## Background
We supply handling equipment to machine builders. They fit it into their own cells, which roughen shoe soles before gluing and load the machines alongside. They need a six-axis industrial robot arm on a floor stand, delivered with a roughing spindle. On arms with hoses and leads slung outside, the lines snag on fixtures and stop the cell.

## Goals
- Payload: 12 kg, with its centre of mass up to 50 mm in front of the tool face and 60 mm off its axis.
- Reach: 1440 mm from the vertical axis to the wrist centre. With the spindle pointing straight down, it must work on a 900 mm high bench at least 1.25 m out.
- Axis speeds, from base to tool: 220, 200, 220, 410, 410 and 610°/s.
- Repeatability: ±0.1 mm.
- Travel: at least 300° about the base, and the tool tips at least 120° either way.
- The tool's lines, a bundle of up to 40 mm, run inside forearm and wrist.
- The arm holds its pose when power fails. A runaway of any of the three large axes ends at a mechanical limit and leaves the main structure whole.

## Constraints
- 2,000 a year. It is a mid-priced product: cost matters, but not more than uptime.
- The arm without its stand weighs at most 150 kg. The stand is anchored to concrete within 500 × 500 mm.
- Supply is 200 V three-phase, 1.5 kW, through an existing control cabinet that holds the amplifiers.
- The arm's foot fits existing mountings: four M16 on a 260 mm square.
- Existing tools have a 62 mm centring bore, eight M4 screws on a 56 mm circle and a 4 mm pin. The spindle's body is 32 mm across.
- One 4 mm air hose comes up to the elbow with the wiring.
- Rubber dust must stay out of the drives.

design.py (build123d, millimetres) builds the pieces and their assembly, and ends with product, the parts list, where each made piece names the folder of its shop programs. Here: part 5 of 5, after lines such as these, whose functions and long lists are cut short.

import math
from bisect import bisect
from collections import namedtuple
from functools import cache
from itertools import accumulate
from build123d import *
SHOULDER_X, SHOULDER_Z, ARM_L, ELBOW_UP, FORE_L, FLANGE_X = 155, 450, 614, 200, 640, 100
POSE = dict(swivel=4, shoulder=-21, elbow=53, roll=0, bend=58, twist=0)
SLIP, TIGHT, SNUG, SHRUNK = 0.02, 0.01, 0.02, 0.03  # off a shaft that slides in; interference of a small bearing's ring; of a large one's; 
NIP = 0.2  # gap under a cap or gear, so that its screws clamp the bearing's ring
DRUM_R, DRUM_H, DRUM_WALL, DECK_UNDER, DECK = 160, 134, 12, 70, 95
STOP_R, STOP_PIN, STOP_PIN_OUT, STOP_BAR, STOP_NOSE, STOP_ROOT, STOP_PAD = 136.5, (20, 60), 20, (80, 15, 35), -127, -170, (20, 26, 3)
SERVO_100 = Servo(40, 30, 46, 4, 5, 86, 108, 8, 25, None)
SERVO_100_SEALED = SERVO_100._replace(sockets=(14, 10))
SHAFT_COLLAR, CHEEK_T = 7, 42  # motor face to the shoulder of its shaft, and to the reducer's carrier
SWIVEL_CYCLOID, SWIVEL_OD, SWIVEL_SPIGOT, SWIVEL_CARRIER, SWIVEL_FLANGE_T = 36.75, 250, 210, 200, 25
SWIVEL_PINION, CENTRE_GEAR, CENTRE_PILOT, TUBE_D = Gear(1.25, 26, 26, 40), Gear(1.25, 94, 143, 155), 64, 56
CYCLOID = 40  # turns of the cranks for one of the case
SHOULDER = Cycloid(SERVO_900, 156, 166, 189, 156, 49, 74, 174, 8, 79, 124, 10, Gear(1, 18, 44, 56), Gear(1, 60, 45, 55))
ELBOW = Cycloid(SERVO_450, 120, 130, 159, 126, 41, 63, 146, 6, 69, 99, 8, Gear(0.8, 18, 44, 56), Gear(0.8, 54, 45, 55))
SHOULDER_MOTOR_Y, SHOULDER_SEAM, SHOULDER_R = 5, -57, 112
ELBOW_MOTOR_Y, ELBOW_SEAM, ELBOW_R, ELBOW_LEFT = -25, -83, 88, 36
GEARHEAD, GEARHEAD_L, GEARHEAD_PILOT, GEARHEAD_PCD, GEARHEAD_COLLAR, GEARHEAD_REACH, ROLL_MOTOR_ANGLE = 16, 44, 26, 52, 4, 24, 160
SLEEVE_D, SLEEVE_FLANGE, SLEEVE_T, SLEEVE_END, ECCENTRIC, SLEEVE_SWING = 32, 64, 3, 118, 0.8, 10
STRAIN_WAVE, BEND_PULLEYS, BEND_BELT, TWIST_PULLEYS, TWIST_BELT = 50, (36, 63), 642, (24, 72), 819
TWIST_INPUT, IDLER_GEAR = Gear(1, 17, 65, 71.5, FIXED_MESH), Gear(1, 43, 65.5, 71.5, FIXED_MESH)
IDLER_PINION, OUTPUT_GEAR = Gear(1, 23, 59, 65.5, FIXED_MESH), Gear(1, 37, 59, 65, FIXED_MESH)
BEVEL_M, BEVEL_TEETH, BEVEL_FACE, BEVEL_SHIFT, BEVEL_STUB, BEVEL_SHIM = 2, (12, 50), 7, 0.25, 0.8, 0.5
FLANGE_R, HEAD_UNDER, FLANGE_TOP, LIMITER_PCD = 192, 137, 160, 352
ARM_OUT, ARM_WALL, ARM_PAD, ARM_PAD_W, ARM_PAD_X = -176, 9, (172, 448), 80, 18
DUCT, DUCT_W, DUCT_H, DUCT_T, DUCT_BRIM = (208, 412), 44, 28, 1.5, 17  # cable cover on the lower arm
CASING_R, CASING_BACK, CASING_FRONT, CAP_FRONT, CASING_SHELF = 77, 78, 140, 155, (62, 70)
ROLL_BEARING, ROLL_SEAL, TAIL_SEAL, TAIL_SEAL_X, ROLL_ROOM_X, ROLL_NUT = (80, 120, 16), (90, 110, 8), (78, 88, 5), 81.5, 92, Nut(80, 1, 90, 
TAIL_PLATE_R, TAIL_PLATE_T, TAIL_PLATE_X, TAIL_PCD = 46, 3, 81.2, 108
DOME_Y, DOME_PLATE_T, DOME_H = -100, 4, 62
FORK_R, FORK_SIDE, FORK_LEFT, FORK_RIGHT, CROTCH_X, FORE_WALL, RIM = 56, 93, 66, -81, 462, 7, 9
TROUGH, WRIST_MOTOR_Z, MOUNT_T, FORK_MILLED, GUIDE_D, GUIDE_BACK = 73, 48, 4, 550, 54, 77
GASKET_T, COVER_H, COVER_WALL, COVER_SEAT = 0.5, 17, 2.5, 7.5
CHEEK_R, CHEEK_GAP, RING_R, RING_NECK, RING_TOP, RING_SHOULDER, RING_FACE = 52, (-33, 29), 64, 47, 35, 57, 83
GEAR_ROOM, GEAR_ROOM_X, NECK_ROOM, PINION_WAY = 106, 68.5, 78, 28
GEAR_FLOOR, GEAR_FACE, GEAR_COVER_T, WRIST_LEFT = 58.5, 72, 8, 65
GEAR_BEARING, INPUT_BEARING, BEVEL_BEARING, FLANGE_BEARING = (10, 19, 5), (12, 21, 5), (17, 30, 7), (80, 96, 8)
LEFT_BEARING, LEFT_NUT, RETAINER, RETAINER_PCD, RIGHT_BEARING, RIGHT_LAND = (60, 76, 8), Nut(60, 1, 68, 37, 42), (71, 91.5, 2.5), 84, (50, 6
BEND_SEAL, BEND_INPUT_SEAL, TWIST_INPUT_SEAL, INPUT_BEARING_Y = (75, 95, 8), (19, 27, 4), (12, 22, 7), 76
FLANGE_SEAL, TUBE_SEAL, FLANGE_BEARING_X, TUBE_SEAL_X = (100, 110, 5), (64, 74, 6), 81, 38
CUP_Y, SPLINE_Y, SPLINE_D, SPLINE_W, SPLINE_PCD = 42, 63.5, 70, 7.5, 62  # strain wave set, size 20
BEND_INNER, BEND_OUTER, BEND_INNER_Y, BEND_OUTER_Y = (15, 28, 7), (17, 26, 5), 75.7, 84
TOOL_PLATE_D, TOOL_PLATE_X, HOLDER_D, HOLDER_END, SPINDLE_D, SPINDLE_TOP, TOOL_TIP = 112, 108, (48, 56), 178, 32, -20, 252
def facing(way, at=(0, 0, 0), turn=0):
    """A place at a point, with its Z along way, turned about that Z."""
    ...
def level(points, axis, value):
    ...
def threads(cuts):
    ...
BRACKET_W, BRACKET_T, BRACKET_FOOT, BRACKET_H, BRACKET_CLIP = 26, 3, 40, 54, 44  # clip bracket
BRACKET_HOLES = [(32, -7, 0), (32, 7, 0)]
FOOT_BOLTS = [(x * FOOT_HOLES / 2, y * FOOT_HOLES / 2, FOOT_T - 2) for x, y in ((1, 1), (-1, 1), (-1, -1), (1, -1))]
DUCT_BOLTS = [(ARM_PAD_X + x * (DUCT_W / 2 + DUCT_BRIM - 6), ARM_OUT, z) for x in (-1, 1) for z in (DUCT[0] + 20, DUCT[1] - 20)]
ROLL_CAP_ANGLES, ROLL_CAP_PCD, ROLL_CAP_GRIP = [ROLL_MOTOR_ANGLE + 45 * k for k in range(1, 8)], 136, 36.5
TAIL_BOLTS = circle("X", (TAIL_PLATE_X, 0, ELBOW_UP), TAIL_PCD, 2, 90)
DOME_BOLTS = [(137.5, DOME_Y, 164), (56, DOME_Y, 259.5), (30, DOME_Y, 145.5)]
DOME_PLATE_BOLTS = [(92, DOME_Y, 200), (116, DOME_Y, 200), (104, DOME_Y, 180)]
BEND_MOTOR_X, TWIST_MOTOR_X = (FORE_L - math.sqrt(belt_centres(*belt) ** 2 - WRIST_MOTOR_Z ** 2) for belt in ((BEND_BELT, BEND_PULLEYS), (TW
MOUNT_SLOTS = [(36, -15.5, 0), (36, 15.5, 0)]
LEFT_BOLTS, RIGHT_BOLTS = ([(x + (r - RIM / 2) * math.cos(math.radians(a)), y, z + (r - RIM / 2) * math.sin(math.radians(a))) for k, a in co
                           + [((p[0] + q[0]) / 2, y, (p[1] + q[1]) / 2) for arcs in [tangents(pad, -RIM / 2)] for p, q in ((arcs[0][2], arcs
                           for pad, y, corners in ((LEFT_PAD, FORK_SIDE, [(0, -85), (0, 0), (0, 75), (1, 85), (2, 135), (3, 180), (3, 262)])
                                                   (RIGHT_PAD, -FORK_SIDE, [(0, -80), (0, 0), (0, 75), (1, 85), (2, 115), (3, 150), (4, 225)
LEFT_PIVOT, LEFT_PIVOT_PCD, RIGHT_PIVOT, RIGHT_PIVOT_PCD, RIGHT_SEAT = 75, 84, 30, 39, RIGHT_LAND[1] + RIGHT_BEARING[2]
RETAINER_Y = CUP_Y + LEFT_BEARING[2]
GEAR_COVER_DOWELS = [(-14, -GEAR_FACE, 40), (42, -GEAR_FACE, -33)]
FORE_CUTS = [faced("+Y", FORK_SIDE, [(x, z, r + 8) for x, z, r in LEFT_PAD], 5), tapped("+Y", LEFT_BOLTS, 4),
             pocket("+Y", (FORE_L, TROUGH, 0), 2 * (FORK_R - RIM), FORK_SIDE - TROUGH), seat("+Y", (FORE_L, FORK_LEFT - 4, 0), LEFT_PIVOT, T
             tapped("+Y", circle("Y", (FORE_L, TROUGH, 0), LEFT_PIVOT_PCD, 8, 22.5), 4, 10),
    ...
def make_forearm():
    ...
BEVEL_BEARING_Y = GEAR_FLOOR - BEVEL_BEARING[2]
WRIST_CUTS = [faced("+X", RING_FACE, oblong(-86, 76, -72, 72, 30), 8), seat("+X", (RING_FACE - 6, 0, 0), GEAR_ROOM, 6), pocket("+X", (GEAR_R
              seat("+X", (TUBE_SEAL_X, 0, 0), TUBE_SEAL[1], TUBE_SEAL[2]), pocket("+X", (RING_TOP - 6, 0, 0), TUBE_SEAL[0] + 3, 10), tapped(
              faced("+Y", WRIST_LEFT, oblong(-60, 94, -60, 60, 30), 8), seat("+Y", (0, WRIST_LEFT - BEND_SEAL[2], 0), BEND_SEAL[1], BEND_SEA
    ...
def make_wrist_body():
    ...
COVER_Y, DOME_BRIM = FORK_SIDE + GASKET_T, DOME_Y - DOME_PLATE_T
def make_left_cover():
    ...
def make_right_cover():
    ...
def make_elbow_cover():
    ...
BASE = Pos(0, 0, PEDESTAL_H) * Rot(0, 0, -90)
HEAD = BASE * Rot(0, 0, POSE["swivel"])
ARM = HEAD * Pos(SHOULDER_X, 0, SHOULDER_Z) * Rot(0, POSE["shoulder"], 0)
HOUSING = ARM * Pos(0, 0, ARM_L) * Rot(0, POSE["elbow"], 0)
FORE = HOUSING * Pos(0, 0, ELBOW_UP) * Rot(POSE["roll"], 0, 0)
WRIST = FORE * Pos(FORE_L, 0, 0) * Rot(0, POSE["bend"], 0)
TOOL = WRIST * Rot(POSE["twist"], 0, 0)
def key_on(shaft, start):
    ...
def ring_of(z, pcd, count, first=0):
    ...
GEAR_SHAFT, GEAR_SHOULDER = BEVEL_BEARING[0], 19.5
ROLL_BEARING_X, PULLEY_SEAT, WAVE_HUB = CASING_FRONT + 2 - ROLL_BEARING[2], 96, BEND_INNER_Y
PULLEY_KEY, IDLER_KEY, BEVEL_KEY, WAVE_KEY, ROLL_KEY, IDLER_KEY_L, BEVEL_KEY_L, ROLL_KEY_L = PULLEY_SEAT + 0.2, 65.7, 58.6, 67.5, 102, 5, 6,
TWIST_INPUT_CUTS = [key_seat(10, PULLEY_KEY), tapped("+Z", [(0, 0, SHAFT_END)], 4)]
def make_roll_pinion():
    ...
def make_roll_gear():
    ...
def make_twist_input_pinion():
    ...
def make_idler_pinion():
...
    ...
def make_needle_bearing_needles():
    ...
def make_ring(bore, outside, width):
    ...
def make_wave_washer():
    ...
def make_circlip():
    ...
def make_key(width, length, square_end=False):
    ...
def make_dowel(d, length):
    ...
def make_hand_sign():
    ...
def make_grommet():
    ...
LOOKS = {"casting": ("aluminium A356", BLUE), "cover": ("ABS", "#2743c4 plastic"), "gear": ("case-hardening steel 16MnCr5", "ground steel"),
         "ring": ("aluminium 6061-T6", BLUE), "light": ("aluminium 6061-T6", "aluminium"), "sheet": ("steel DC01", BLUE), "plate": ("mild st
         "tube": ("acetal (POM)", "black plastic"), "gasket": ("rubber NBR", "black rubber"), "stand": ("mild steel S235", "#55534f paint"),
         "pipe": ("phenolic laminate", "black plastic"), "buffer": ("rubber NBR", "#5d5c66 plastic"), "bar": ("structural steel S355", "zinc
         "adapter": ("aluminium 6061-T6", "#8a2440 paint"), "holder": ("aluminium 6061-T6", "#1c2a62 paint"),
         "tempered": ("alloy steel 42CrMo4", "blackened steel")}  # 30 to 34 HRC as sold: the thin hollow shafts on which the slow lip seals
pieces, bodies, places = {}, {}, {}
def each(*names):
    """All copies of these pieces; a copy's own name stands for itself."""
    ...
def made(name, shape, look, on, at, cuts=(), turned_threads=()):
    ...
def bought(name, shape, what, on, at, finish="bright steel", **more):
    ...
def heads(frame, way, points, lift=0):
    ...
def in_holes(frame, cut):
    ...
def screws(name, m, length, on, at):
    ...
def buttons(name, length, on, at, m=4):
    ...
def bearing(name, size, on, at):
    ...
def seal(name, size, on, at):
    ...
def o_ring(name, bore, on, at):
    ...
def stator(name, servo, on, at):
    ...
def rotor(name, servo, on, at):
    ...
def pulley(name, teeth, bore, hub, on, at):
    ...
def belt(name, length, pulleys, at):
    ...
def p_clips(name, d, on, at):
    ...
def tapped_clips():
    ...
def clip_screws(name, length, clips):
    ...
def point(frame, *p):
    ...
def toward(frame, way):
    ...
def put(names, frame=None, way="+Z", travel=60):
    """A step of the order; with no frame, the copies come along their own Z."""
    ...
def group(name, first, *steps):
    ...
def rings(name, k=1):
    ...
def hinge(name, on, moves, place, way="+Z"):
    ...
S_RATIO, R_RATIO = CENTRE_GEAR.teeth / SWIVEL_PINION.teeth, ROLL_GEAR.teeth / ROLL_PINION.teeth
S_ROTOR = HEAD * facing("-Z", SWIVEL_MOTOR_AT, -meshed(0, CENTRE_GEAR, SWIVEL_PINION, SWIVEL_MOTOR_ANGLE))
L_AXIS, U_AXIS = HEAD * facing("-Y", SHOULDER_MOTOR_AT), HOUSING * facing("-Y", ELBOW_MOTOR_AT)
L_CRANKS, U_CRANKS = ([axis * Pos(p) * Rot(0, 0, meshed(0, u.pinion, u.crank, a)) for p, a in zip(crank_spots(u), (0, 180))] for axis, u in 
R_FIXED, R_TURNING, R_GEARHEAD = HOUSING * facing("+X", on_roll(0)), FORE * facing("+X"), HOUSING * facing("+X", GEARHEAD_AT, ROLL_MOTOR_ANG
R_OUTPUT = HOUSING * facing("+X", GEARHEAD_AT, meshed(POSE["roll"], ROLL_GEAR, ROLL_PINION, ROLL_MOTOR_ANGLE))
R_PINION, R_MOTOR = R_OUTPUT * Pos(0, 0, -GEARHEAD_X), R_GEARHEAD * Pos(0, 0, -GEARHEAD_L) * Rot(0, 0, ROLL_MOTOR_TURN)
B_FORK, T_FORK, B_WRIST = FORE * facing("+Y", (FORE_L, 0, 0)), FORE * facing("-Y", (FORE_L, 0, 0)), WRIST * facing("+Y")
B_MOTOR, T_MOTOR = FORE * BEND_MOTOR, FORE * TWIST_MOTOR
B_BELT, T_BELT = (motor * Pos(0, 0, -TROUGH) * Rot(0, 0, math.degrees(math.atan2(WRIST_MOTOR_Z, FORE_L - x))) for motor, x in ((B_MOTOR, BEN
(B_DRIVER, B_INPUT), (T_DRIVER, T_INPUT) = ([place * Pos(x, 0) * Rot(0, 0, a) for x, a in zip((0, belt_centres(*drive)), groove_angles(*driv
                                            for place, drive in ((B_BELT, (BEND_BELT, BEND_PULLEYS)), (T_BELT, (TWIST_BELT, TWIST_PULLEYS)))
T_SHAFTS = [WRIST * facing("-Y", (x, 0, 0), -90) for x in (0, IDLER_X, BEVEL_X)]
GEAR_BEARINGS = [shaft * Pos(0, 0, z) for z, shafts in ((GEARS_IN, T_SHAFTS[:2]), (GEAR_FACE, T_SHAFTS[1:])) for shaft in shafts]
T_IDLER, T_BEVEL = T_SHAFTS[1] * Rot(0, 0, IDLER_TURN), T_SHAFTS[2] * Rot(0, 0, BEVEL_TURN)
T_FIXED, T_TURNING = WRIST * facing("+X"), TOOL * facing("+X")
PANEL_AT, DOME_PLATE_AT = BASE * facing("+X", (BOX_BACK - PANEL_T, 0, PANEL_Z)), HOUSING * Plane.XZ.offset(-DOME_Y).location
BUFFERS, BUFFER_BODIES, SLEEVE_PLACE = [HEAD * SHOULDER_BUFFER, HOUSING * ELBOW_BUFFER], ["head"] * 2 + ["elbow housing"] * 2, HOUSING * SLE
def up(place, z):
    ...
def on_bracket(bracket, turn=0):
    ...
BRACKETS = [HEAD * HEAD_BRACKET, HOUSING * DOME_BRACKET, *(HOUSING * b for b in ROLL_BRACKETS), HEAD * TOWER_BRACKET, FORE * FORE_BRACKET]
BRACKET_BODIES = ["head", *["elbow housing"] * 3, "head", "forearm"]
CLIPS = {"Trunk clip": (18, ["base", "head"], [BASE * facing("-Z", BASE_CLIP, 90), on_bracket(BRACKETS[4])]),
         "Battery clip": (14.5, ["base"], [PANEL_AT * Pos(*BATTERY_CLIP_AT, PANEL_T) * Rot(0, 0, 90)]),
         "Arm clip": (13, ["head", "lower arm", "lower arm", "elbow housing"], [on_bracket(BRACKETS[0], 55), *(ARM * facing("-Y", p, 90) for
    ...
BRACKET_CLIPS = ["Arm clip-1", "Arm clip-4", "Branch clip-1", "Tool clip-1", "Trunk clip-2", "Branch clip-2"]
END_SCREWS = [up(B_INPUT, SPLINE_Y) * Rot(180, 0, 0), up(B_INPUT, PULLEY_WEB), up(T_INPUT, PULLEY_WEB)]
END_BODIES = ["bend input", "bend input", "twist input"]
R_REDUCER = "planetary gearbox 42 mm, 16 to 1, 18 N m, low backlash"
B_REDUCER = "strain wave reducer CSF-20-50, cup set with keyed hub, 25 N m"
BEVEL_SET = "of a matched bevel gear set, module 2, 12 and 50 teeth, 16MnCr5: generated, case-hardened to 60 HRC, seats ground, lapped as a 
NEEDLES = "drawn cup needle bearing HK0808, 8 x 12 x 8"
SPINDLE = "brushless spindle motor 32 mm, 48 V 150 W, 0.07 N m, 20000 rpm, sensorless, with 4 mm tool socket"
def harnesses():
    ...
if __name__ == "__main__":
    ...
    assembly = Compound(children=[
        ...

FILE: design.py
        *rotor("Roll motor rotor", SERVO_100_SEALED, "roll rotor", R_MOTOR),  # Roll motor rotor
        *screws("Roll motor screw", 4, 12, "elbow housing", heads(R_MOTOR, "-Z", servo_bolts(SERVO_100))),  # Roll motor screw
        *bought("Roll gearbox case", make_gearhead_case(), R_REDUCER, "elbow housing", R_GEARHEAD, "aluminium", grams=270, threads=threads(GEARHEAD_THREADS)),  # Roll gearbox case
        *bought("Roll gearbox input", make_gearhead_input(), R_REDUCER, "roll rotor", R_GEARHEAD, grams=35, threads=threads([HUB_SCREW])),  # Roll gearbox input
        *bought("Roll gearbox output", make_gearhead_output(), R_REDUCER, "roll pinion", R_OUTPUT, grams=60, threads=threads(GEARHEAD_END)),  # Roll gearbox output
        *bought("Gearbox plug", make_hole_plug(), "push-in hole plug for 5 mm, polyethylene", "elbow housing", heads(R_GEARHEAD, "+X", level(HUB_SCREW.at, "X", 20.5)), "black plastic", material="LDPE"),  # Gearbox plug
        *made("Eccentric sleeve", make_eccentric_sleeve(), "shaft", "elbow housing", SLEEVE_PLACE),  # Eccentric sleeve
        *bought("Needle bearing cup", make_needle_bearing_cup(), NEEDLES, "elbow housing", up(R_PINION, NEEDLE_X + 0.3), material="bearing steel", grams=1.5),  # Needle bearing cup
        *bought("Needle bearing needles", make_needle_bearing_needles(), NEEDLES, "roll pinion", up(R_PINION, NEEDLE_X + 0.3), material="bearing steel", grams=1.2),  # Needle bearing needles
        *screws("Roll pinion screw", 4, 25, "roll pinion", up(R_PINION, SLEEVE_END)),  # Roll pinion screw
        *screws("Gearbox screw", 4, 16, "elbow housing", heads(R_GEARHEAD, "-Z", ring_of(-6, GEARHEAD_PCD, 4, 45))),  # Gearbox screw
        *made("Roll pinion", make_roll_pinion(), "gear", "roll pinion", R_PINION),  # Roll pinion
        *made("Roll gear", make_roll_gear(), "wheel", "forearm", R_TURNING),  # Roll gear
        *bought("Roll key", make_key(3, ROLL_KEY_L), "parallel key DIN6885 A 3 x 3 x 20, steel C45", "forearm", R_TURNING * key_on(ROLL_BEARING[0], ROLL_KEY)),  # Roll key
        *made("Roll nut", make_roll_nut(), "shaft", "forearm", R_TURNING, (), nut_thread(ROLL_NUT, False)),  # Roll nut
        *made("Roll shaft", make_roll_shaft(), "tempered", "forearm", R_TURNING, (), nut_thread(ROLL_NUT, True)),  # Roll shaft
        *screws("Roll shaft screw", 6, 16, "forearm", in_holes(R_TURNING, ROLL_SHAFT_CUTS[1])),  # Roll shaft screw
        *bearing("Roll bearing outer ring", ROLL_BEARING, "elbow housing", up(R_FIXED, ROLL_BEARING_X)),  # Roll bearing outer ring
        *bearing("Roll bearing inner ring", ROLL_BEARING, "forearm", up(R_TURNING, ROLL_BEARING_X)),  # Roll bearing inner ring
        *seal("Tail seal", TAIL_SEAL, "elbow housing", up(R_FIXED, TAIL_SEAL_X)),  # Tail seal
        *made("Tail plate", make_tail_plate(), "tube", "elbow housing", up(R_FIXED, TAIL_PLATE_X - TAIL_PLATE_T)),  # Tail plate
        *buttons("Tail plate screw", 8, "elbow housing", heads(HOUSING, "-X", TAIL_BOLTS, TAIL_PLATE_T)),  # Tail plate screw
        *made("Roll cap", make_roll_cap(), "ring", "elbow housing", R_FIXED, ROLL_CAP_CUTS),  # Roll cap
        *seal("Roll seal", ROLL_SEAL, "elbow housing", up(R_FIXED, CAP_FRONT) * Rot(180, 0, 0)),  # Roll seal
        *screws("Roll cap screw", 5, 45, "elbow housing", heads(R_FIXED, "-Z", ROLL_CAP_CUTS[0].at, ROLL_CAP_GRIP + NIP)),  # Roll cap screw

        *made("Forearm", make_forearm(), "casting", "forearm", FORE, FORE_CUTS),  # Forearm
        *made("Forearm guide tube", make_forearm_guide_tube(), "pipe", "forearm", R_TURNING),  # Forearm guide tube
        *made("Guide tube mouth", make_guide_tube_mouth(), "tube", "forearm", R_TURNING),  # Guide tube mouth
        *buttons("Forearm tube screw", 10, "forearm", heads(R_TURNING, "+Z", MOUTH_CUTS[0].at)),  # Forearm tube screw
        *made("Left gasket", make_left_gasket(), "gasket", "forearm", FORE * Plane.XZ.offset(-COVER_Y).location),  # Left gasket
        *made("Right gasket", make_right_gasket(), "gasket", "forearm", FORE * Plane.XZ.offset(FORK_SIDE).location),  # Right gasket
        *made("Left cover", make_left_cover(), "cover", "forearm", FORE),  # Left cover
        *made("Right cover", make_right_cover(), "cover", "forearm", FORE),  # Right cover
        *screws("Left cover screw", 4, 10, "forearm", heads(FORE, "+Y", LEFT_BOLTS, GASKET_T + COVER_WALL)),  # Left cover screw
        *screws("Right cover screw", 4, 10, "forearm", heads(FORE, "-Y", RIGHT_BOLTS, GASKET_T + COVER_WALL)),  # Right cover screw
        *bought("Hand sign", make_hand_sign(), "self-adhesive polyester warning sign 60 x 36, no hands under the tool unless it is propped", "forearm",
                [FORE * facing(way, (FORE_L, side * (COVER_Y + COVER_H), 0)) for way, side in (("+Y", 1), ("-Y", -1))], "#f0b400 plastic", grams=1),  # Hand sign
        *stator("Wrist motor", SERVO_100, "forearm", [B_MOTOR, T_MOTOR]),  # Wrist motor
        *rotor("Wrist motor rotor", SERVO_100, ["bend rotor", "twist rotor"], [up(B_DRIVER, TROUGH), up(T_DRIVER, TROUGH)]),  # Wrist motor rotor
        *made("Motor mount", make_motor_mount(), "bracket", "forearm", [B_MOTOR, T_MOTOR], MOUNT.cuts),  # Motor mount
        *screws("Wrist motor screw", 4, 10, "forearm", [h for m in (B_MOTOR, T_MOTOR) for h in heads(m, "-Z", servo_bolts(SERVO_100))]),  # Wrist motor screw
        *bought("Mount washer", make_ring(4.3, 9, 0.8), "ISO7089 M4", "forearm", [h for m in (B_MOTOR, T_MOTOR) for h in heads(m, "+Z", MOUNT_SLOTS, MOUNT_T)]),  # Mount washer
        *screws("Mount screw", 4, 12, "forearm", [h for m in (B_MOTOR, T_MOTOR) for h in heads(m, "+Z", MOUNT_SLOTS, MOUNT_T + 0.8)]),  # Mount screw
        *pulley("Bend motor pulley", BEND_PULLEYS[0], 8, 18, "bend rotor", B_DRIVER),  # Bend motor pulley
        *pulley("Twist motor pulley", TWIST_PULLEYS[0], 8, 18, "twist rotor", T_DRIVER),  # Twist motor pulley
        *bought("Pulley set screw", make_set_screw(), "ISO4026 M4x5", ["bend rotor"] * 2 + ["twist rotor"] * 2, [h for p in (B_DRIVER, T_DRIVER) for c in SET_SCREW_CUTS for h in in_holes(p, c)], "blackened steel"),  # Pulley set screw
        *bought("Hub set screw", make_set_screw(), "ISO4026 M4x5", ["roll rotor", "spindle"], in_holes(R_GEARHEAD, HUB_SCREW) + in_holes(T_TURNING, CHUCK_SCREW), "blackened steel"),  # Hub set screw
        *pulley("Bend pulley", BEND_PULLEYS[1], 10, 0, "bend input", B_INPUT),  # Bend pulley
        *pulley("Twist pulley", TWIST_PULLEYS[1], 10, 0, "twist input", T_INPUT),  # Twist pulley
        *belt("Bend belt", BEND_BELT, BEND_PULLEYS, B_BELT),  # Bend belt
        *belt("Twist belt", TWIST_BELT, TWIST_PULLEYS, T_BELT),  # Twist belt
        *bought("End washer", make_ring(4.3, 12, 1), "large washer ISO 7093 M4, steel", END_BODIES, END_SCREWS),  # End washer
        *buttons("Thread-locked end screw", 8, END_BODIES, [up(p, 1) for p in END_SCREWS]),  # Thread-locked end screw
        *bought("Key", make_key(3, 6), "parallel key DIN6885 A 3 x 3 x 6, steel C45", END_BODIES, [B_INPUT * key_on(9, WAVE_KEY), B_INPUT * key_on(10, PULLEY_KEY), T_INPUT * key_on(10, PULLEY_KEY)]),  # Key
        *bought("Idler key", make_key(5, IDLER_KEY_L, True), "parallel key DIN6885 AB 5 x 5 x 5, steel C45", "idler", T_IDLER * key_on(GEAR_SHAFT, IDLER_KEY)),  # Idler key
        *bought("Bevel key", make_key(5, BEVEL_KEY_L, True), "parallel key DIN6885 AB 5 x 5 x 6, steel C45", "bevel pinion", T_BEVEL * key_on(GEAR_SHAFT, BEVEL_KEY)),  # Bevel key

        *made("Left pivot", make_left_pivot(), "tempered", "forearm", B_FORK, LEFT_PIVOT_CUTS, nut_thread(LEFT_NUT, True)),  # Left pivot
        *made("Pivot nut", make_pivot_nut(), "shaft", "forearm", B_FORK, (), nut_thread(LEFT_NUT, False)),  # Pivot nut
        *bearing("Bend bearing outer ring", LEFT_BEARING, "wrist", up(B_WRIST, CUP_Y)),  # Bend bearing outer ring
        *bearing("Bend bearing inner ring", LEFT_BEARING, "forearm", up(B_FORK, CUP_Y)),  # Bend bearing inner ring
        *made("Bearing retainer", make_bearing_retainer(), "bracket", "wrist", up(B_WRIST, RETAINER_Y)),  # Bearing retainer
        *screws("Retainer screw", 3, 8, "wrist", heads(B_WRIST, "+Z", RETAINER_BOLTS)),  # Retainer screw
        *seal("Bend seal", BEND_SEAL, "wrist", up(B_WRIST, WRIST_LEFT) * Rot(180, 0, 0)),  # Bend seal
        *screws("Left pivot screw", 4, 12, "forearm", in_holes(B_FORK, INPUT_HOUSING_CUTS[2])),  # Left pivot screw
        *o_ring("Spline O-ring", SPLINE_D, "forearm", up(B_FORK, (LEFT_LIP + HOUSING_LIP) / 2)),  # Spline O-ring
        *bought("Circular spline", make_circular_spline(), B_REDUCER, "forearm", B_FORK, "grey steel", grams=130),  # Circular spline
        *bought("Flexspline", make_flexspline(), B_REDUCER, "wrist", B_WRIST, grams=56),  # Flexspline
        *bought("Wave generator", make_wave_generator(), B_REDUCER, "bend input", B_INPUT, grams=84),  # Wave generator
        *made("Flexspline clamp", make_flexspline_clamp(), "shaft", "wrist", B_WRIST),  # Flexspline clamp
        *screws("Flexspline screw", 5, 16, "wrist", in_holes(B_WRIST, CUP_CLAMP_CUTS[0])),  # Flexspline screw
        *made("Bend input housing", make_bend_input_housing(), "light", "forearm", B_FORK, INPUT_HOUSING_CUTS),  # Bend input housing
        *screws("Spline screw", 3, 20, "forearm", in_holes(B_FORK, INPUT_HOUSING_CUTS[0])),  # Spline screw
        *made("Bend shaft", make_bend_shaft(), "shaft", "bend input", B_INPUT, BEND_SHAFT_CUTS),  # Bend shaft
        *bearing("Wave bearing outer ring", BEND_INNER, "forearm", up(B_FORK, BEND_INNER_Y)),  # Wave bearing outer ring
        *bearing("Wave bearing inner ring", BEND_INNER, "bend input", up(B_FORK, BEND_INNER_Y)),  # Wave bearing inner ring
        *bearing("Pulley bearing outer ring", BEND_OUTER, "forearm", up(B_FORK, BEND_OUTER_Y)),  # Pulley bearing outer ring
        *bearing("Pulley bearing inner ring", BEND_OUTER, "bend input", up(B_FORK, BEND_OUTER_Y)),  # Pulley bearing inner ring
        *seal("Bend input seal", BEND_INPUT_SEAL, "forearm", up(B_FORK, HOUSING_END) * Rot(180, 0, 0)),  # Bend input seal
        *bought("Bore circlip", make_circlip(), "bore circlip without lugs, snap ring SB 26, 1.75 x 1.2, groove 26.8 x 1.3", "forearm", up(B_FORK, CIRCLIP_GROOVE[2]), "blackened steel", material="spring steel", flexible=True),  # Bore circlip

        *made("Wrist body", make_wrist_body(), "casting", "wrist", WRIST, WRIST_CUTS),  # Wrist body
        *made("Wrist gear cover", make_wrist_gear_cover(), "ring", "wrist", WRIST, GEAR_COVER_CUTS),  # Wrist gear cover
        *bought("Cover dowel", make_dowel(4, 10), "ISO2338 4x10", "wrist", heads(WRIST, "-Y", GEAR_COVER_DOWELS, -5.8)),  # Cover dowel
        *screws("Gear cover screw", 4, 10, "wrist", in_holes(WRIST, GEAR_COVER_CUTS[-1])),  # Gear cover screw
        *made("Right pivot", make_right_pivot(), "shaft", "wrist", T_SHAFTS[0], RIGHT_PIVOT_CUTS),  # Right pivot
        *o_ring("Pivot O-ring", RIGHT_PIVOT - 3.5, "wrist", up(T_SHAFTS[0], RIGHT_GROOVE + RING_GROOVE_W / 2)),  # Pivot O-ring
        *screws("Right pivot screw", 4, 12, "wrist", in_holes(T_SHAFTS[0], RIGHT_PIVOT_CUTS[0])),  # Right pivot screw
        *bearing("Pivot bearing outer ring", RIGHT_BEARING, "forearm", up(T_FORK, RIGHT_LAND[1])),  # Pivot bearing outer ring
        *bearing("Pivot bearing inner ring", RIGHT_BEARING, "wrist", up(T_FORK, RIGHT_LAND[1])),  # Pivot bearing inner ring
        *bearing("Input bearing outer ring", INPUT_BEARING, "wrist", up(T_SHAFTS[0], INPUT_BEARING_Y)),  # Input bearing outer ring
        *bearing("Input bearing inner ring", INPUT_BEARING, "twist input", up(T_SHAFTS[0], INPUT_BEARING_Y)),  # Input bearing inner ring
        *bought("Wave spring washer", make_wave_washer(), "wave spring washer for bearing 6801, 20.6 x 17.3 x 0.25, 25 N", "wrist", up(T_SHAFTS[0], INPUT_BEARING_Y + INPUT_BEARING[2]), material="spring steel", flexible=True),  # Wave spring washer
        *seal("Twist input seal", TWIST_INPUT_SEAL, "wrist", up(T_SHAFTS[0], RIGHT_BACK) * Rot(180, 0, 0)),  # Twist input seal
        *bearing("Gear bearing outer ring", GEAR_BEARING, "wrist", GEAR_BEARINGS),  # Gear bearing outer ring
        *bearing("Gear bearing inner ring", GEAR_BEARING, ["twist input", "idler", "idler", "bevel pinion"], GEAR_BEARINGS),  # Gear bearing inner ring
        *bearing("Bevel bearing outer ring", BEVEL_BEARING, "wrist", up(T_SHAFTS[2], BEVEL_BEARING_Y)),  # Bevel bearing outer ring
        *bearing("Bevel bearing inner ring", BEVEL_BEARING, "bevel pinion", up(T_SHAFTS[2], BEVEL_BEARING_Y)),  # Bevel bearing inner ring
        *made("Twist input pinion", make_twist_input_pinion(), "gear", "twist input", T_INPUT, TWIST_INPUT_CUTS),  # Twist input pinion
        *made("Idler pinion", make_idler_pinion(), "gear", "idler", T_IDLER),  # Idler pinion
        *made("Idler gear", make_idler_gear(), "wheel", "idler", T_IDLER),  # Idler gear
        *made("Output gear", make_output_gear(), "wheel", "bevel pinion", T_BEVEL),  # Output gear
        *bought("Bevel pinion", make_bevel_pinion(), "pinion shaft " + BEVEL_SET, "bevel pinion", T_BEVEL, "ground steel", material=LOOKS["gear"][0]),  # Bevel pinion
        *bought("Bevel shim", make_ring(80.1, 85, BEVEL_SHIM), "shim washer 80 x 85, steel, 0.35 to 0.65 thick, chosen for 0.04 of backlash in the bevel pair", "flange", up(T_TURNING, FLANGE_BEARING_X - BEVEL_SHIM)),  # Bevel shim

        *bought("Bevel ring gear", make_bevel_ring_gear(), "ring gear " + BEVEL_SET, "flange", T_TURNING, "ground steel", material=LOOKS["gear"][0], threads=threads(BEVEL_RING_CUTS)),  # Bevel ring gear
        *made("Tool flange", make_tool_flange(), "tempered", "flange", T_TURNING, TOOL_FLANGE_CUTS),  # Tool flange
        *screws("Ring gear screw", 3, 20, "flange", in_holes(T_TURNING, TOOL_FLANGE_CUTS[0])),  # Ring gear screw
        *bearing("Flange bearing outer ring", FLANGE_BEARING, "wrist", up(T_FIXED, FLANGE_BEARING_X)),  # Flange bearing outer ring
        *bearing("Flange bearing inner ring", FLANGE_BEARING, "flange", up(T_TURNING, FLANGE_BEARING_X)),  # Flange bearing inner ring
        *made("Flange bearing housing", make_flange_bearing_housing(), "ring", "wrist", T_FIXED),  # Flange bearing housing
        *made("Seal carrier", make_seal_carrier(), "ring", "wrist", T_FIXED),  # Seal carrier
        *screws("Seal carrier screw", 3, 16, "wrist", in_holes(T_FIXED, SEAL_CARRIER_CUTS[0])),  # Seal carrier screw
        *seal("Flange seal", FLANGE_SEAL, "wrist", up(T_FIXED, FLANGE_SEAL_X + FLANGE_SEAL[2]) * Rot(180, 0, 0)),  # Flange seal
        *seal("Tube seal", TUBE_SEAL, "wrist", up(T_FIXED, TUBE_SEAL_X)),  # Tube seal

        *bought("Tool dowel", make_dowel(4, 10), "ISO2338 4x10", "flange", heads(T_TURNING, "+Z", TOOL_PIN, -5.8)),  # Tool dowel
        *made("Tool plate", make_tool_plate(), "adapter", "flange", T_TURNING, TOOL_PLATE_CUTS),  # Tool plate
        *screws("Tool plate screw", 4, 10, "flange", in_holes(T_TURNING, TOOL_PLATE_CUTS[0])),  # Tool plate screw
        *made("Spindle holder", make_spindle_holder(), "holder", "flange", T_TURNING, HOLDER_CUTS),  # Spindle holder
        *screws("Holder screw", 4, 12, "flange", heads(T_TURNING, "+Z", level(HOLDER_CUTS[0].at, "Z", HOLDER_FLANGE))),  # Holder screw
        *screws("Pinch screw", 4, 16, "flange", in_holes(T_TURNING, HOLDER_CUTS[1])),  # Pinch screw
        *bought("Spindle body", make_spindle_body(), SPINDLE, "flange", T_TURNING, "light grey paint", grams=620),  # Spindle body
        *bought("Spindle rotor", make_spindle_rotor(), SPINDLE, "spindle", T_TURNING, "blackened steel", grams=180, threads=threads([CHUCK_SCREW])),  # Spindle rotor
        *bought("Roughing burr", make_burr(), "carbide rotary burr 8 x 20, 4 mm shank", "spindle", T_TURNING, "grey steel"),  # Roughing burr

        *made("Cable cover", make_cable_cover(), "sheet", "lower arm", ARM * Plane.XZ.offset(-ARM_OUT).location * Pos(ARM_PAD_X, sum(DUCT) / 2)),  # Cable cover
        *screws("Cable cover screw", 4, 8, "lower arm", heads(ARM, "-Y", DUCT_BOLTS, DUCT_T)),  # Cable cover screw
        *made("Harness plate", make_harness_plate(), "plate", "elbow housing", DOME_PLATE_AT, DOME_PLATE.cuts),  # Harness plate
        *screws("Harness plate screw", 4, 10, "elbow housing", heads(HOUSING, "-Y", DOME_PLATE_BOLTS, DOME_PLATE_T)),  # Harness plate screw
        *bought("Grommet", make_grommet(), "rubber grommet 21 x 26 for 4 mm sheet", "elbow housing", DOME_PLATE_AT * Pos(*GROMMET_AT), "black rubber", material="rubber"),  # Grommet
        *made("Elbow cover", make_elbow_cover(), "cover", "elbow housing", HOUSING),  # Elbow cover
        *screws("Elbow cover screw", 4, 8, "elbow housing", heads(HOUSING, "-Y", DOME_BOLTS, DOME_PLATE_T + COVER_WALL)),  # Elbow cover screw
        *made("Clip bracket", make_clip_bracket(), "bracket", BRACKET_BODIES, BRACKETS),  # Clip bracket
        *screws("Bracket screw", 4, 8, [b for b in BRACKET_BODIES for _ in BRACKET_HOLES], [h for b in BRACKETS[:-1] for h in heads(b, "+Z", BRACKET_HOLES, BRACKET_T)] + heads(BRACKETS[-1], "-Z", BRACKET_HOLES)),  # Bracket screw
        *p_clips("Trunk clip", *CLIPS["Trunk clip"]),  # Trunk clip
        *p_clips("Battery clip", *CLIPS["Battery clip"]),  # Battery clip
        *p_clips("Arm clip", *CLIPS["Arm clip"]),  # Arm clip
        *p_clips("Rim clip", *CLIPS["Rim clip"]),  # Rim clip
        *p_clips("Branch clip", *CLIPS["Branch clip"]),  # Branch clip
        *p_clips("Lead clip", *CLIPS["Lead clip"]),  # Lead clip
        *p_clips("Tool clip", *CLIPS["Tool clip"]),  # Tool clip
        *clip_screws("Clip screw", 8, tapped_clips()),  # Clip screw
        *clip_screws("Clip bolt", 12, BRACKET_CLIPS),  # Clip bolt
        *bought("Clip nut", make_lock_nut(), "ISO7040 M5", BRACKET_BODIES, [up(on_bracket(b), -BRACKET_T) * Rot(180, 0, 0) for b in BRACKETS], "zinc steel"),  # Clip nut
    ])

    dowelled = lambda into, **fit: [{"at": (x, y + into, z), "d": 4, "position": 0.02, **fit} for x, y, z in GEAR_COVER_DOWELS]
    clip_screw = dict(zip(tapped_clips() + BRACKET_CLIPS, each("Clip screw", "Clip bolt")))
    pair = lambda name, k: f"{name}-{2 * k - 1}, {name}-{2 * k}"
    clipped = lambda *clips: [step for c in clips for step in (put(c, travel=20), put(clip_screw[c], travel=15))]
    bracket = lambda k: [put(f"@bracket {k}", BRACKETS[k - 1]), put(pair("Bracket screw", k), travel=15)]
    buffer = lambda joint, k: [put(f"{joint} buffer"), put(pair("Buffer washer", k)), put(pair("Buffer screw", k))]
    end_screw = lambda k: [put(f"End washer-{k}"), put(f"Thread-locked end screw-{k}")]
    plugs = lambda on: put(", ".join(c for c in each("Grease plug", "Wrist grease plug") if c in bodies[on]))
    key = lambda name: put(name, way="+X", travel=12)

    # Cap screws are of class 12.9. Screws and ring nuts go in with medium thread lock, but for those of covers, board, earth and lock nuts. Liquid gasket goes on the gearhead, the roll cap,
    # the wrist's cover, rings and input housing, and on each screw that passes into a grease room. Neither these nor the grease are drawn
    # The right pivot's bearing is pressed in by both rings until it meets the wrist, once that is screwed to the left prong: this ties the fork without strain.
    # Sleeve and shim set the backlash of the roll and bevel pairs. Last, each axis is zeroed at its marks.
    # The belts are endless: each is slipped over its pulleys with the motor slid in, and tensioned on the mount's slots
    # The cushioned clips are opened and closed again round the harness when that is laid
    order = [
        *[group(f"bracket {k}", f"Clip bracket-{k}", *clipped(c), put(f"Clip nut-{k}", travel=15)) for k, c in enumerate(BRACKET_CLIPS, 1)],
        *[group(f"{j.lower()} motor", f"{j} motor, {j} motor rotor", put(f"{j} input gear"), put(f"{j} gear screw")) for j in ("Swivel", "Shoulder", "Elbow")],
        *[group(f"{j.lower()} reducer", f"{j} reducer carrier, {j} reducer case, {j} reducer crank", put(f"{j} carrier dowel", way="-Z"), put(f"{j} carrier O-ring", way="-Z"), put(f"{j} case O-ring")) for j in ("Shoulder", "Elbow")],
        group("guide tube", "Swivel guide tube", put("Guide tube O-ring", travel=130)),
        group("head", "Turning head", put("Stop pin", way="-Z"), *buffer("Shoulder", 1), plugs("head"), *clipped("Rim clip-1"), *bracket(1)),
        group("elbow", "Elbow housing", put("@elbow reducer", U_AXIS), put("Elbow carrier washer", way="-Z", travel=130), put("Elbow carrier screw", travel=130), put("Motor O-ring-2", way="-Z", travel=140), put("@elbow motor", U_AXIS, "-Z", 140), put("Elbow motor screw", travel=160),
              *buffer("Elbow", 2), plugs("elbow housing"), *clipped("Lead clip-1")),
        group("stop bar", "Stop bar", put("Stop pad-1"), put("Stop pad-2")),
        group("sleeve", "Eccentric sleeve", put("Needle bearing cup, Needle bearing needles")),
        group("roll drive", "Roll gearbox case, Roll gearbox input, Roll gearbox output", put("Roll pinion"), put("Roll pinion screw"), put("@sleeve", R_FIXED)),
        group("roll cap", "Roll cap", put("Roll seal", R_FIXED)),
        group("seal carrier", "Seal carrier", put("Flange seal", T_FIXED)),
        group("flange unit", "Tool flange", put("@seal carrier", T_FIXED, "-Z", 80), put(rings("Flange bearing"), way="-Z"), put("Flange bearing housing", way="-Z"), put("Bevel shim", way="-Z"), put("Bevel ring gear", way="-Z"), put("Ring gear screw")),
        group("idler", "Idler pinion", key("Idler key"), put("Idler gear"), put(rings("Gear bearing", 2), way="-Z"), put(rings("Gear bearing", 3))),
        group("bevel shaft", "Bevel pinion", put(rings("Bevel bearing")), key("Bevel key"), put("Output gear")),
        group("twist input", "Twist input pinion", put(rings("Input bearing"))),
        group("gear cover", "Wrist gear cover", put(rings("Gear bearing", 4), way="-Z")),
        group("left pivot", "Left pivot", put("Bearing retainer", way="-Z"), put(rings("Bend bearing"), way="-Z"), put("Pivot nut", way="-Z")),
        group("right pivot", "Right pivot", put("Twist input seal", T_FORK), put("Pivot O-ring", way="-Z"), put("Wave spring washer", way="-Z")),
        group("wrist", "Wrist body", put("Tube seal"), put("@left pivot", B_FORK), put("Retainer screw"), put("Bend seal", B_FORK), put(rings("Gear bearing", 1)), put("@bevel shaft", T_BEVEL), put("@idler", T_IDLER),
              put("Cover dowel"), put("@gear cover", T_IDLER), put("Gear cover screw"), put("@flange unit", T_FIXED, travel=80), put("Seal carrier screw"), plugs("wrist")),
        group("bend shaft", "Bend shaft", put(rings("Pulley bearing"), way="-Z")),
        group("bend input", "Bend input housing", put("Wrist grease plug-4"), put("@bend shaft", B_FORK), put("Bore circlip"), put("Bend input seal", B_FORK), put(rings("Wave bearing"), way="-Z"),
              {"put": ["Key-1"], "path": [toward(B_INPUT, (4, 0, 0)), toward(B_INPUT, (0, 0, -30))]}, key("Key-2"), put("Wave generator", way="-Z"), *end_screw(1)),
        *[group(f"{j.lower()} motor", f"Wrist motor-{k}, Wrist motor rotor-{k}", put(f"Motor mount-{k}"), put(pair("Wrist motor screw", k), travel=120), put(f"{j} motor pulley"),
                *[put(s) for s in pair("Pulley set screw", k).split(", ")]) for k, j in ((1, "Bend"), (2, "Twist"))],
        group("forearm", "Forearm", put("Forearm guide tube", travel=560), put("Guide tube mouth", travel=250), put("Forearm tube screw"), put("@bracket 6", FORE, "-Y", 90), put(pair("Bracket screw", 6)),
              put("@wrist", FORE, "+X", 160), put("Flexspline"), put("Flexspline clamp", travel=80), put("Flexspline screw", travel=80), put("Circular spline"), put("Spline O-ring"),
              put("@bend input", B_FORK), put("Spline screw"), put("Left pivot screw"),
              put(rings("Pivot bearing")), put("@twist input", T_FORK), put("@right pivot", T_FORK), put("Right pivot screw"), key("Key-3"), put("Earth washer-3"), put("Link earth screw-2"),
              put("Roll shaft", way="-Z", travel=110), put("Roll shaft screw", travel=100), put("@roll cap", R_FIXED, "-Z", 100), put(rings("Roll bearing"), way="-Z", travel=90),
              key("Roll key"), put("Roll gear", way="-Z"), put("Roll nut", way="-Z"),
              *[s for k, j, m in ((1, "bend", B_MOTOR), (2, "twist", T_MOTOR)) for s in (put(f"@{j} motor", m, travel=150), put(pair("Mount washer", k)), put(pair("Mount screw", k)))],
              put("Bend pulley"), *end_screw(2), put("Twist pulley"), *end_screw(3), {"put": each("Bend belt", "Twist belt"), "in_place": "wound"}),
        group("harness plate", "Harness plate", put("Grommet"), put("Air fitting-2"), *bracket(2)),
        group("connector plate", "Connector plate", put("Power socket, Encoder socket", way="-Z"), put("Socket screw"), put("Air fitting-1"), put("Earth washer-1"), put("Earth screw"), *clipped("Battery clip-1"),
              put("Encoder battery", way="-Z"), put("Board standoff"), put("Encoder board"), put("Board screw")),
        group("tool", "Spindle holder", put("Spindle body, Spindle rotor", way="-Z", travel=140), put("Pinch screw"), put("Roughing burr"), put("Hub set screw-2")),
        group("robot", "Base", put("@stop bar", BASE, travel=80), put("Stop bar screw"), put("Swivel reducer case, Swivel reducer carrier, Swivel reducer input", travel=120), put("Swivel case screw"), put("Centre gear"), put("Centre gear screw"), put("Swivel O-ring"),
              put("@head", HEAD), put("Swivel carrier screw", travel=180), put("@guide tube", HEAD, "-Z", 200), put("Swivel tube screw", travel=90), *clipped("Trunk clip-1"),
              put("Motor O-ring-1", HEAD, travel=450), put("@swivel motor", HEAD, travel=450), put("Swivel motor screw", travel=160), *bracket(5),
              put("@shoulder reducer", L_AXIS), put("Shoulder carrier washer", way="-Z", travel=200), put("Shoulder carrier screw", travel=200), put("Shoulder motor O-ring", way="-Z", travel=200), put("@shoulder motor", L_AXIS, "-Z", 200), put("Shoulder motor screw", travel=180),
              put("Lower arm", L_AXIS, travel=90), put("Shoulder case screw", travel=100), put("@elbow", U_AXIS, "-Z", 90), put("Elbow case screw", travel=80), plugs("lower arm"), *clipped("Arm clip-2", "Arm clip-3"), put("Earth washer-2"), put("Link earth screw-1"),
              put("@forearm", R_FIXED, travel=100), put("Roll cap screw", travel=90), put("Tail seal", way="-Z"), put("Tail plate", way="-Z"), put("Tail plate screw"),
              put("@roll drive", R_FIXED, "-Z"), put("Gearbox screw"), put("Roll motor, Roll motor rotor", way="-Z"), put("Roll motor screw", travel=120), put("Hub set screw-1"), put("Gearbox plug", travel=20),
              *bracket(3), *bracket(4), put("@harness plate", DOME_PLATE_AT), put("Harness plate screw"),
              put("Tool dowel"), put("Tool plate"), put("Tool plate screw"), put("@tool", T_TURNING, travel=160), put("Holder screw", travel=90),
              put("@connector plate", BASE, "-X"), put("Connector plate screw"), put("Cable cover"), put("Cable cover screw"), put("Elbow cover", DOME_PLATE_AT, travel=80), put("Elbow cover screw", travel=80),
              put("Left gasket", B_FORK), put("Left cover", B_FORK), put("Left cover screw"), put("Right gasket", T_FORK), put("Right cover", T_FORK), put("Right cover screw"),
              put("Hand sign-1"), put("Hand sign-2")),
        {"put": ["Floor plate-1"]}, put("Pedestal leg"), put("Pedestal top"), put("Foot dowel"), put("@robot", BASE),
        *[{"put": [f"{name}-{k}"], "path": [[0, 0, 50], toward(BASE, (x / 2, y / 2, 0))]} for name in ("Foot washer", "Foot bolt") for k, (x, y, z) in enumerate(FOOT_BOLTS, 1)],
    ]

    pressed = [("Roll seal-1", "Roll cap-1"), ("Flange seal-1", "Seal carrier-1"), ("Tube seal-1", "Wrist body-1"),
               *[(pin, "Pedestal top-1") for pin in each("Foot dowel")], *[(pin, "Wrist body-1") for pin in each("Cover dowel")],
               ("Tool dowel-1", "Tool flange-1"), ("Stop pin-1", "Turning head-1"), ("Gearbox plug-1", "Roll gearbox case-1"), ("Needle bearing cup-1", "Eccentric sleeve-1"),
               ("Tail seal-1", "Elbow housing-1"), ("Bend seal-1", "Wrist body-1"), ("Bend input seal-1", "Bend input housing-1"), ("Twist input seal-1", "Right pivot-1"),
               *[(pin, f"{j} reducer carrier-1") for j in ("Shoulder", "Elbow") for pin in each(f"{j} carrier dowel")], ("Pivot bearing outer ring-1", "Forearm-1"),
               ("Wave bearing inner ring-1", "Bend shaft-1"), ("Pulley bearing inner ring-1", "Bend shaft-1"),
               ("Gear bearing outer ring-1", "Wrist body-1"), ("Input bearing inner ring-1", "Twist input pinion-1"),
               ("Gear bearing inner ring-2", "Idler pinion-1"), ("Gear bearing inner ring-3", "Idler pinion-1"), ("Idler gear-1", "Idler pinion-1"),
               ("Bevel bearing inner ring-1", "Bevel pinion-1"), ("Gear bearing outer ring-4", "Wrist gear cover-1"), ("Output gear-1", "Bevel pinion-1")]
    geared = lambda follows, drive, ratio, follower, driver, **more: {"follows": follows, "drive": drive, "ratio": ratio, "between": each(follower, driver), **more}
    driven = lambda joint, motor, rated, peak, speed, k=1: {"joint": joint, "by": [f"{motor}-{k}", f"{motor} rotor-{k}"], "rated": rated, "peak": peak, "speed": speed, "brake": True}

    product = {
        "name": "Six-axis industrial robot arm, 12 kg, 1440 mm",
        "yearly": 2000,
        "pieces": pieces,
        "bodies": bodies,
        # The other keyed hubs are transition fits. Seals, plugs and dowels are drawn at their nominal size, without the oversize that they are sold with
        "joins": [*[[a, b, "press"] for a, b in pressed], *[[leg, end, "weld"] for leg in each("Pedestal leg") for end in each("Floor plate", "Pedestal top")],  # MIG fillets
                  ["Spindle body-1", "Spindle holder-1", "clamp"], ["Encoder battery-1", "Battery clip-1", "clamp"],
                  ["Forearm guide tube-1", "Forearm-1", "glue"], *[[pad, "Stop bar-1", "glue"] for pad in each("Stop pad")],
                  ["Hand sign-1", "Left cover-1", "glue"], ["Hand sign-2", "Right cover-1", "glue"]],
        # The ranges are the controller's, which also keeps the wrist off the base. Some two degrees past them the stop pin meets its bar and the lugs their buffers.
        "joints": [hinge("swivel", "base", "head", up(HEAD, DECK)), hinge("shoulder", "head", "lower arm", ARM * Pos(0, SHOULDER_SEAM, 0), "+Y"), hinge("elbow", "lower arm", "elbow housing", HOUSING * Pos(0, ELBOW_SEAM, 0), "+Y"),
                   hinge("roll", "elbow housing", "forearm", up(R_FIXED, CASING_FRONT)), hinge("bend", "forearm", "wrist", B_FORK), hinge("twist", "wrist", "flange", up(T_FIXED, FLANGE_SPLIT)),
                   hinge("spindle", "flange", "spindle", up(T_TURNING, HOLDER_END)),
                   *[hinge(name, on, name, place) for name, on, place in (
                       ("centre gear", "head", up(HEAD, CENTRE_GEAR.start)), ("swivel rotor", "head", S_ROTOR * Rot(180, 0, 0)),
                       *[(f"shoulder crank {k}", "head", up(c, CHEEK_T)) for k, c in enumerate(L_CRANKS, 1)], ("shoulder rotor", "head", L_AXIS),
                       *[(f"elbow crank {k}", "elbow housing", up(c, CHEEK_T)) for k, c in enumerate(U_CRANKS, 1)], ("elbow rotor", "elbow housing", U_AXIS),
                       ("roll pinion", "elbow housing", R_OUTPUT), ("roll rotor", "elbow housing", R_MOTOR), ("bend input", "forearm", up(B_FORK, BEND_OUTER_Y)), ("bend rotor", "forearm", B_MOTOR),
                       ("bevel pinion", "wrist", up(T_BEVEL, GEAR_FLOOR)), ("idler", "wrist", up(T_IDLER, GEAR_FLOOR)), ("twist input", "wrist", up(T_INPUT, GEAR_FLOOR)), ("twist rotor", "forearm", T_MOTOR))]],
        "couples": [geared("centre gear", "swivel", SWIVEL_CYCLOID, "Swivel reducer input", "Swivel reducer carrier", unit=True),
                    geared("swivel rotor", "centre gear", -S_RATIO, "Swivel input gear", "Centre gear"),
                    *[geared(f"{j.lower()} crank {k}", j.lower(), -CYCLOID, f"{j} reducer crank-{k}", f"{j} reducer case", unit=True) for j in ("Shoulder", "Elbow") for k in (1, 2)],
                    *[geared(f"{j.lower()} rotor", f"{j.lower()} crank 1", -u.crank.teeth / u.pinion.teeth, f"{j} input gear", f"{j} reducer crank-1") for j, u in (("Shoulder", SHOULDER), ("Elbow", ELBOW))],
                    geared("roll pinion", "roll", -R_RATIO, "Roll pinion", "Roll gear"),
                    geared("roll rotor", "roll pinion", GEARHEAD, "Roll gearbox input", "Roll gearbox output", unit=True),
                    geared("bend input", "bend", -STRAIN_WAVE, "Wave generator", "Flexspline", unit=True),
                    {"follows": "bend rotor", "drive": "bend input", "between": each("Bend motor pulley", "Bend pulley"), "belt": "Bend belt-1"},
                    geared("bevel pinion", "twist", -BEVEL_TEETH[1] / BEVEL_TEETH[0], "Bevel pinion", "Bevel ring gear"),
                    geared("idler", "bevel pinion", -OUTPUT_GEAR.teeth / IDLER_PINION.teeth, "Idler pinion", "Output gear"),
                    geared("twist input", "idler", -IDLER_GEAR.teeth / TWIST_INPUT.teeth, "Twist input pinion", "Idler gear"),
                    {"follows": "twist rotor", "drive": "twist input", "between": each("Twist motor pulley", "Twist pulley"), "belt": "Twist belt-1"}],  # this belt passes the bend axis, so its motor also turns with the bend
        # Rated: motor x ratio x 0.78 to 0.87; the peaks of the wrist axes are limited to what their gearing bears. The spindle is a tool, and no axis of the arm.
        "drives": [driven("swivel", "Swivel motor", 305, 920, 220), driven("shoulder", "Shoulder motor", 610, 1750, 200), driven("elbow", "Elbow motor", 275, 830, 220),
                   driven("roll", "Roll motor", 23, 66, 410), driven("bend", "Wrist motor", 22, 56, 410), {**driven("twist", "Wrist motor", 13.5, 28, 610, 2), "with": "bend"},
                   {"joint": "spindle", "by": each("Spindle body", "Spindle rotor"), "rated": 0.07, "peak": 0.14, "speed": 120000}],
        "tools": [{"on": "Tool flange-1", "at": point(TOOL, FLANGE_X, 0, 0), "payload_kg": 12}],
        "harnesses": harnesses(),
        "order": order,
        "show": [{"move": {"swivel": -10, "shoulder": 20, "elbow": -8, "bend": -12, "spindle": 360}, "seconds": 1},
                 {"move": {"swivel": 12, "shoulder": 30, "elbow": -18, "roll": 25, "bend": -10, "twist": 180, "spindle": 1440}, "seconds": 1.3},
                 {"move": {"swivel": -8, "shoulder": 24, "elbow": -10, "roll": -25, "bend": -16, "twist": -180, "spindle": 2880}, "seconds": 1.5},
                 {"move": {"swivel": 55, "shoulder": 20, "elbow": -60, "roll": 90, "bend": -70, "twist": 0}, "seconds": 1.2},
                 {"move": dict.fromkeys(POSE, 0), "seconds": 1.2}],
        "spec": {"grams": 130000 + 71000 + 1300, "volts": 200, "watts": 1500},  # the arm; pedestal and tool are estimates
        "tolerances": {"Wrist body": {"features": [*dowelled(2), {"at": (RING_FACE - 1.5, 0, GEAR_ROOM / 2), "size": "H7"}]},
                       "Wrist gear cover": {"features": dowelled(-2, size="H8")[:1]},  # the cover slips over its dowels by a hole and a slot
                       "Turning head": {"features": [{"at": (STOP_R, 0, HEAD_UNDER + 10), "size": "H7"}]},
                       "Flange bearing housing": {"features": [{"at": ((GEAR_ROOM - SLIP) / 2, 0, RING_FACE - 1.5), "size": "h7"}]}},
        "stands": False,
        "mounted": ["Floor plate-1"],  # by eight M16 floor anchors
    }
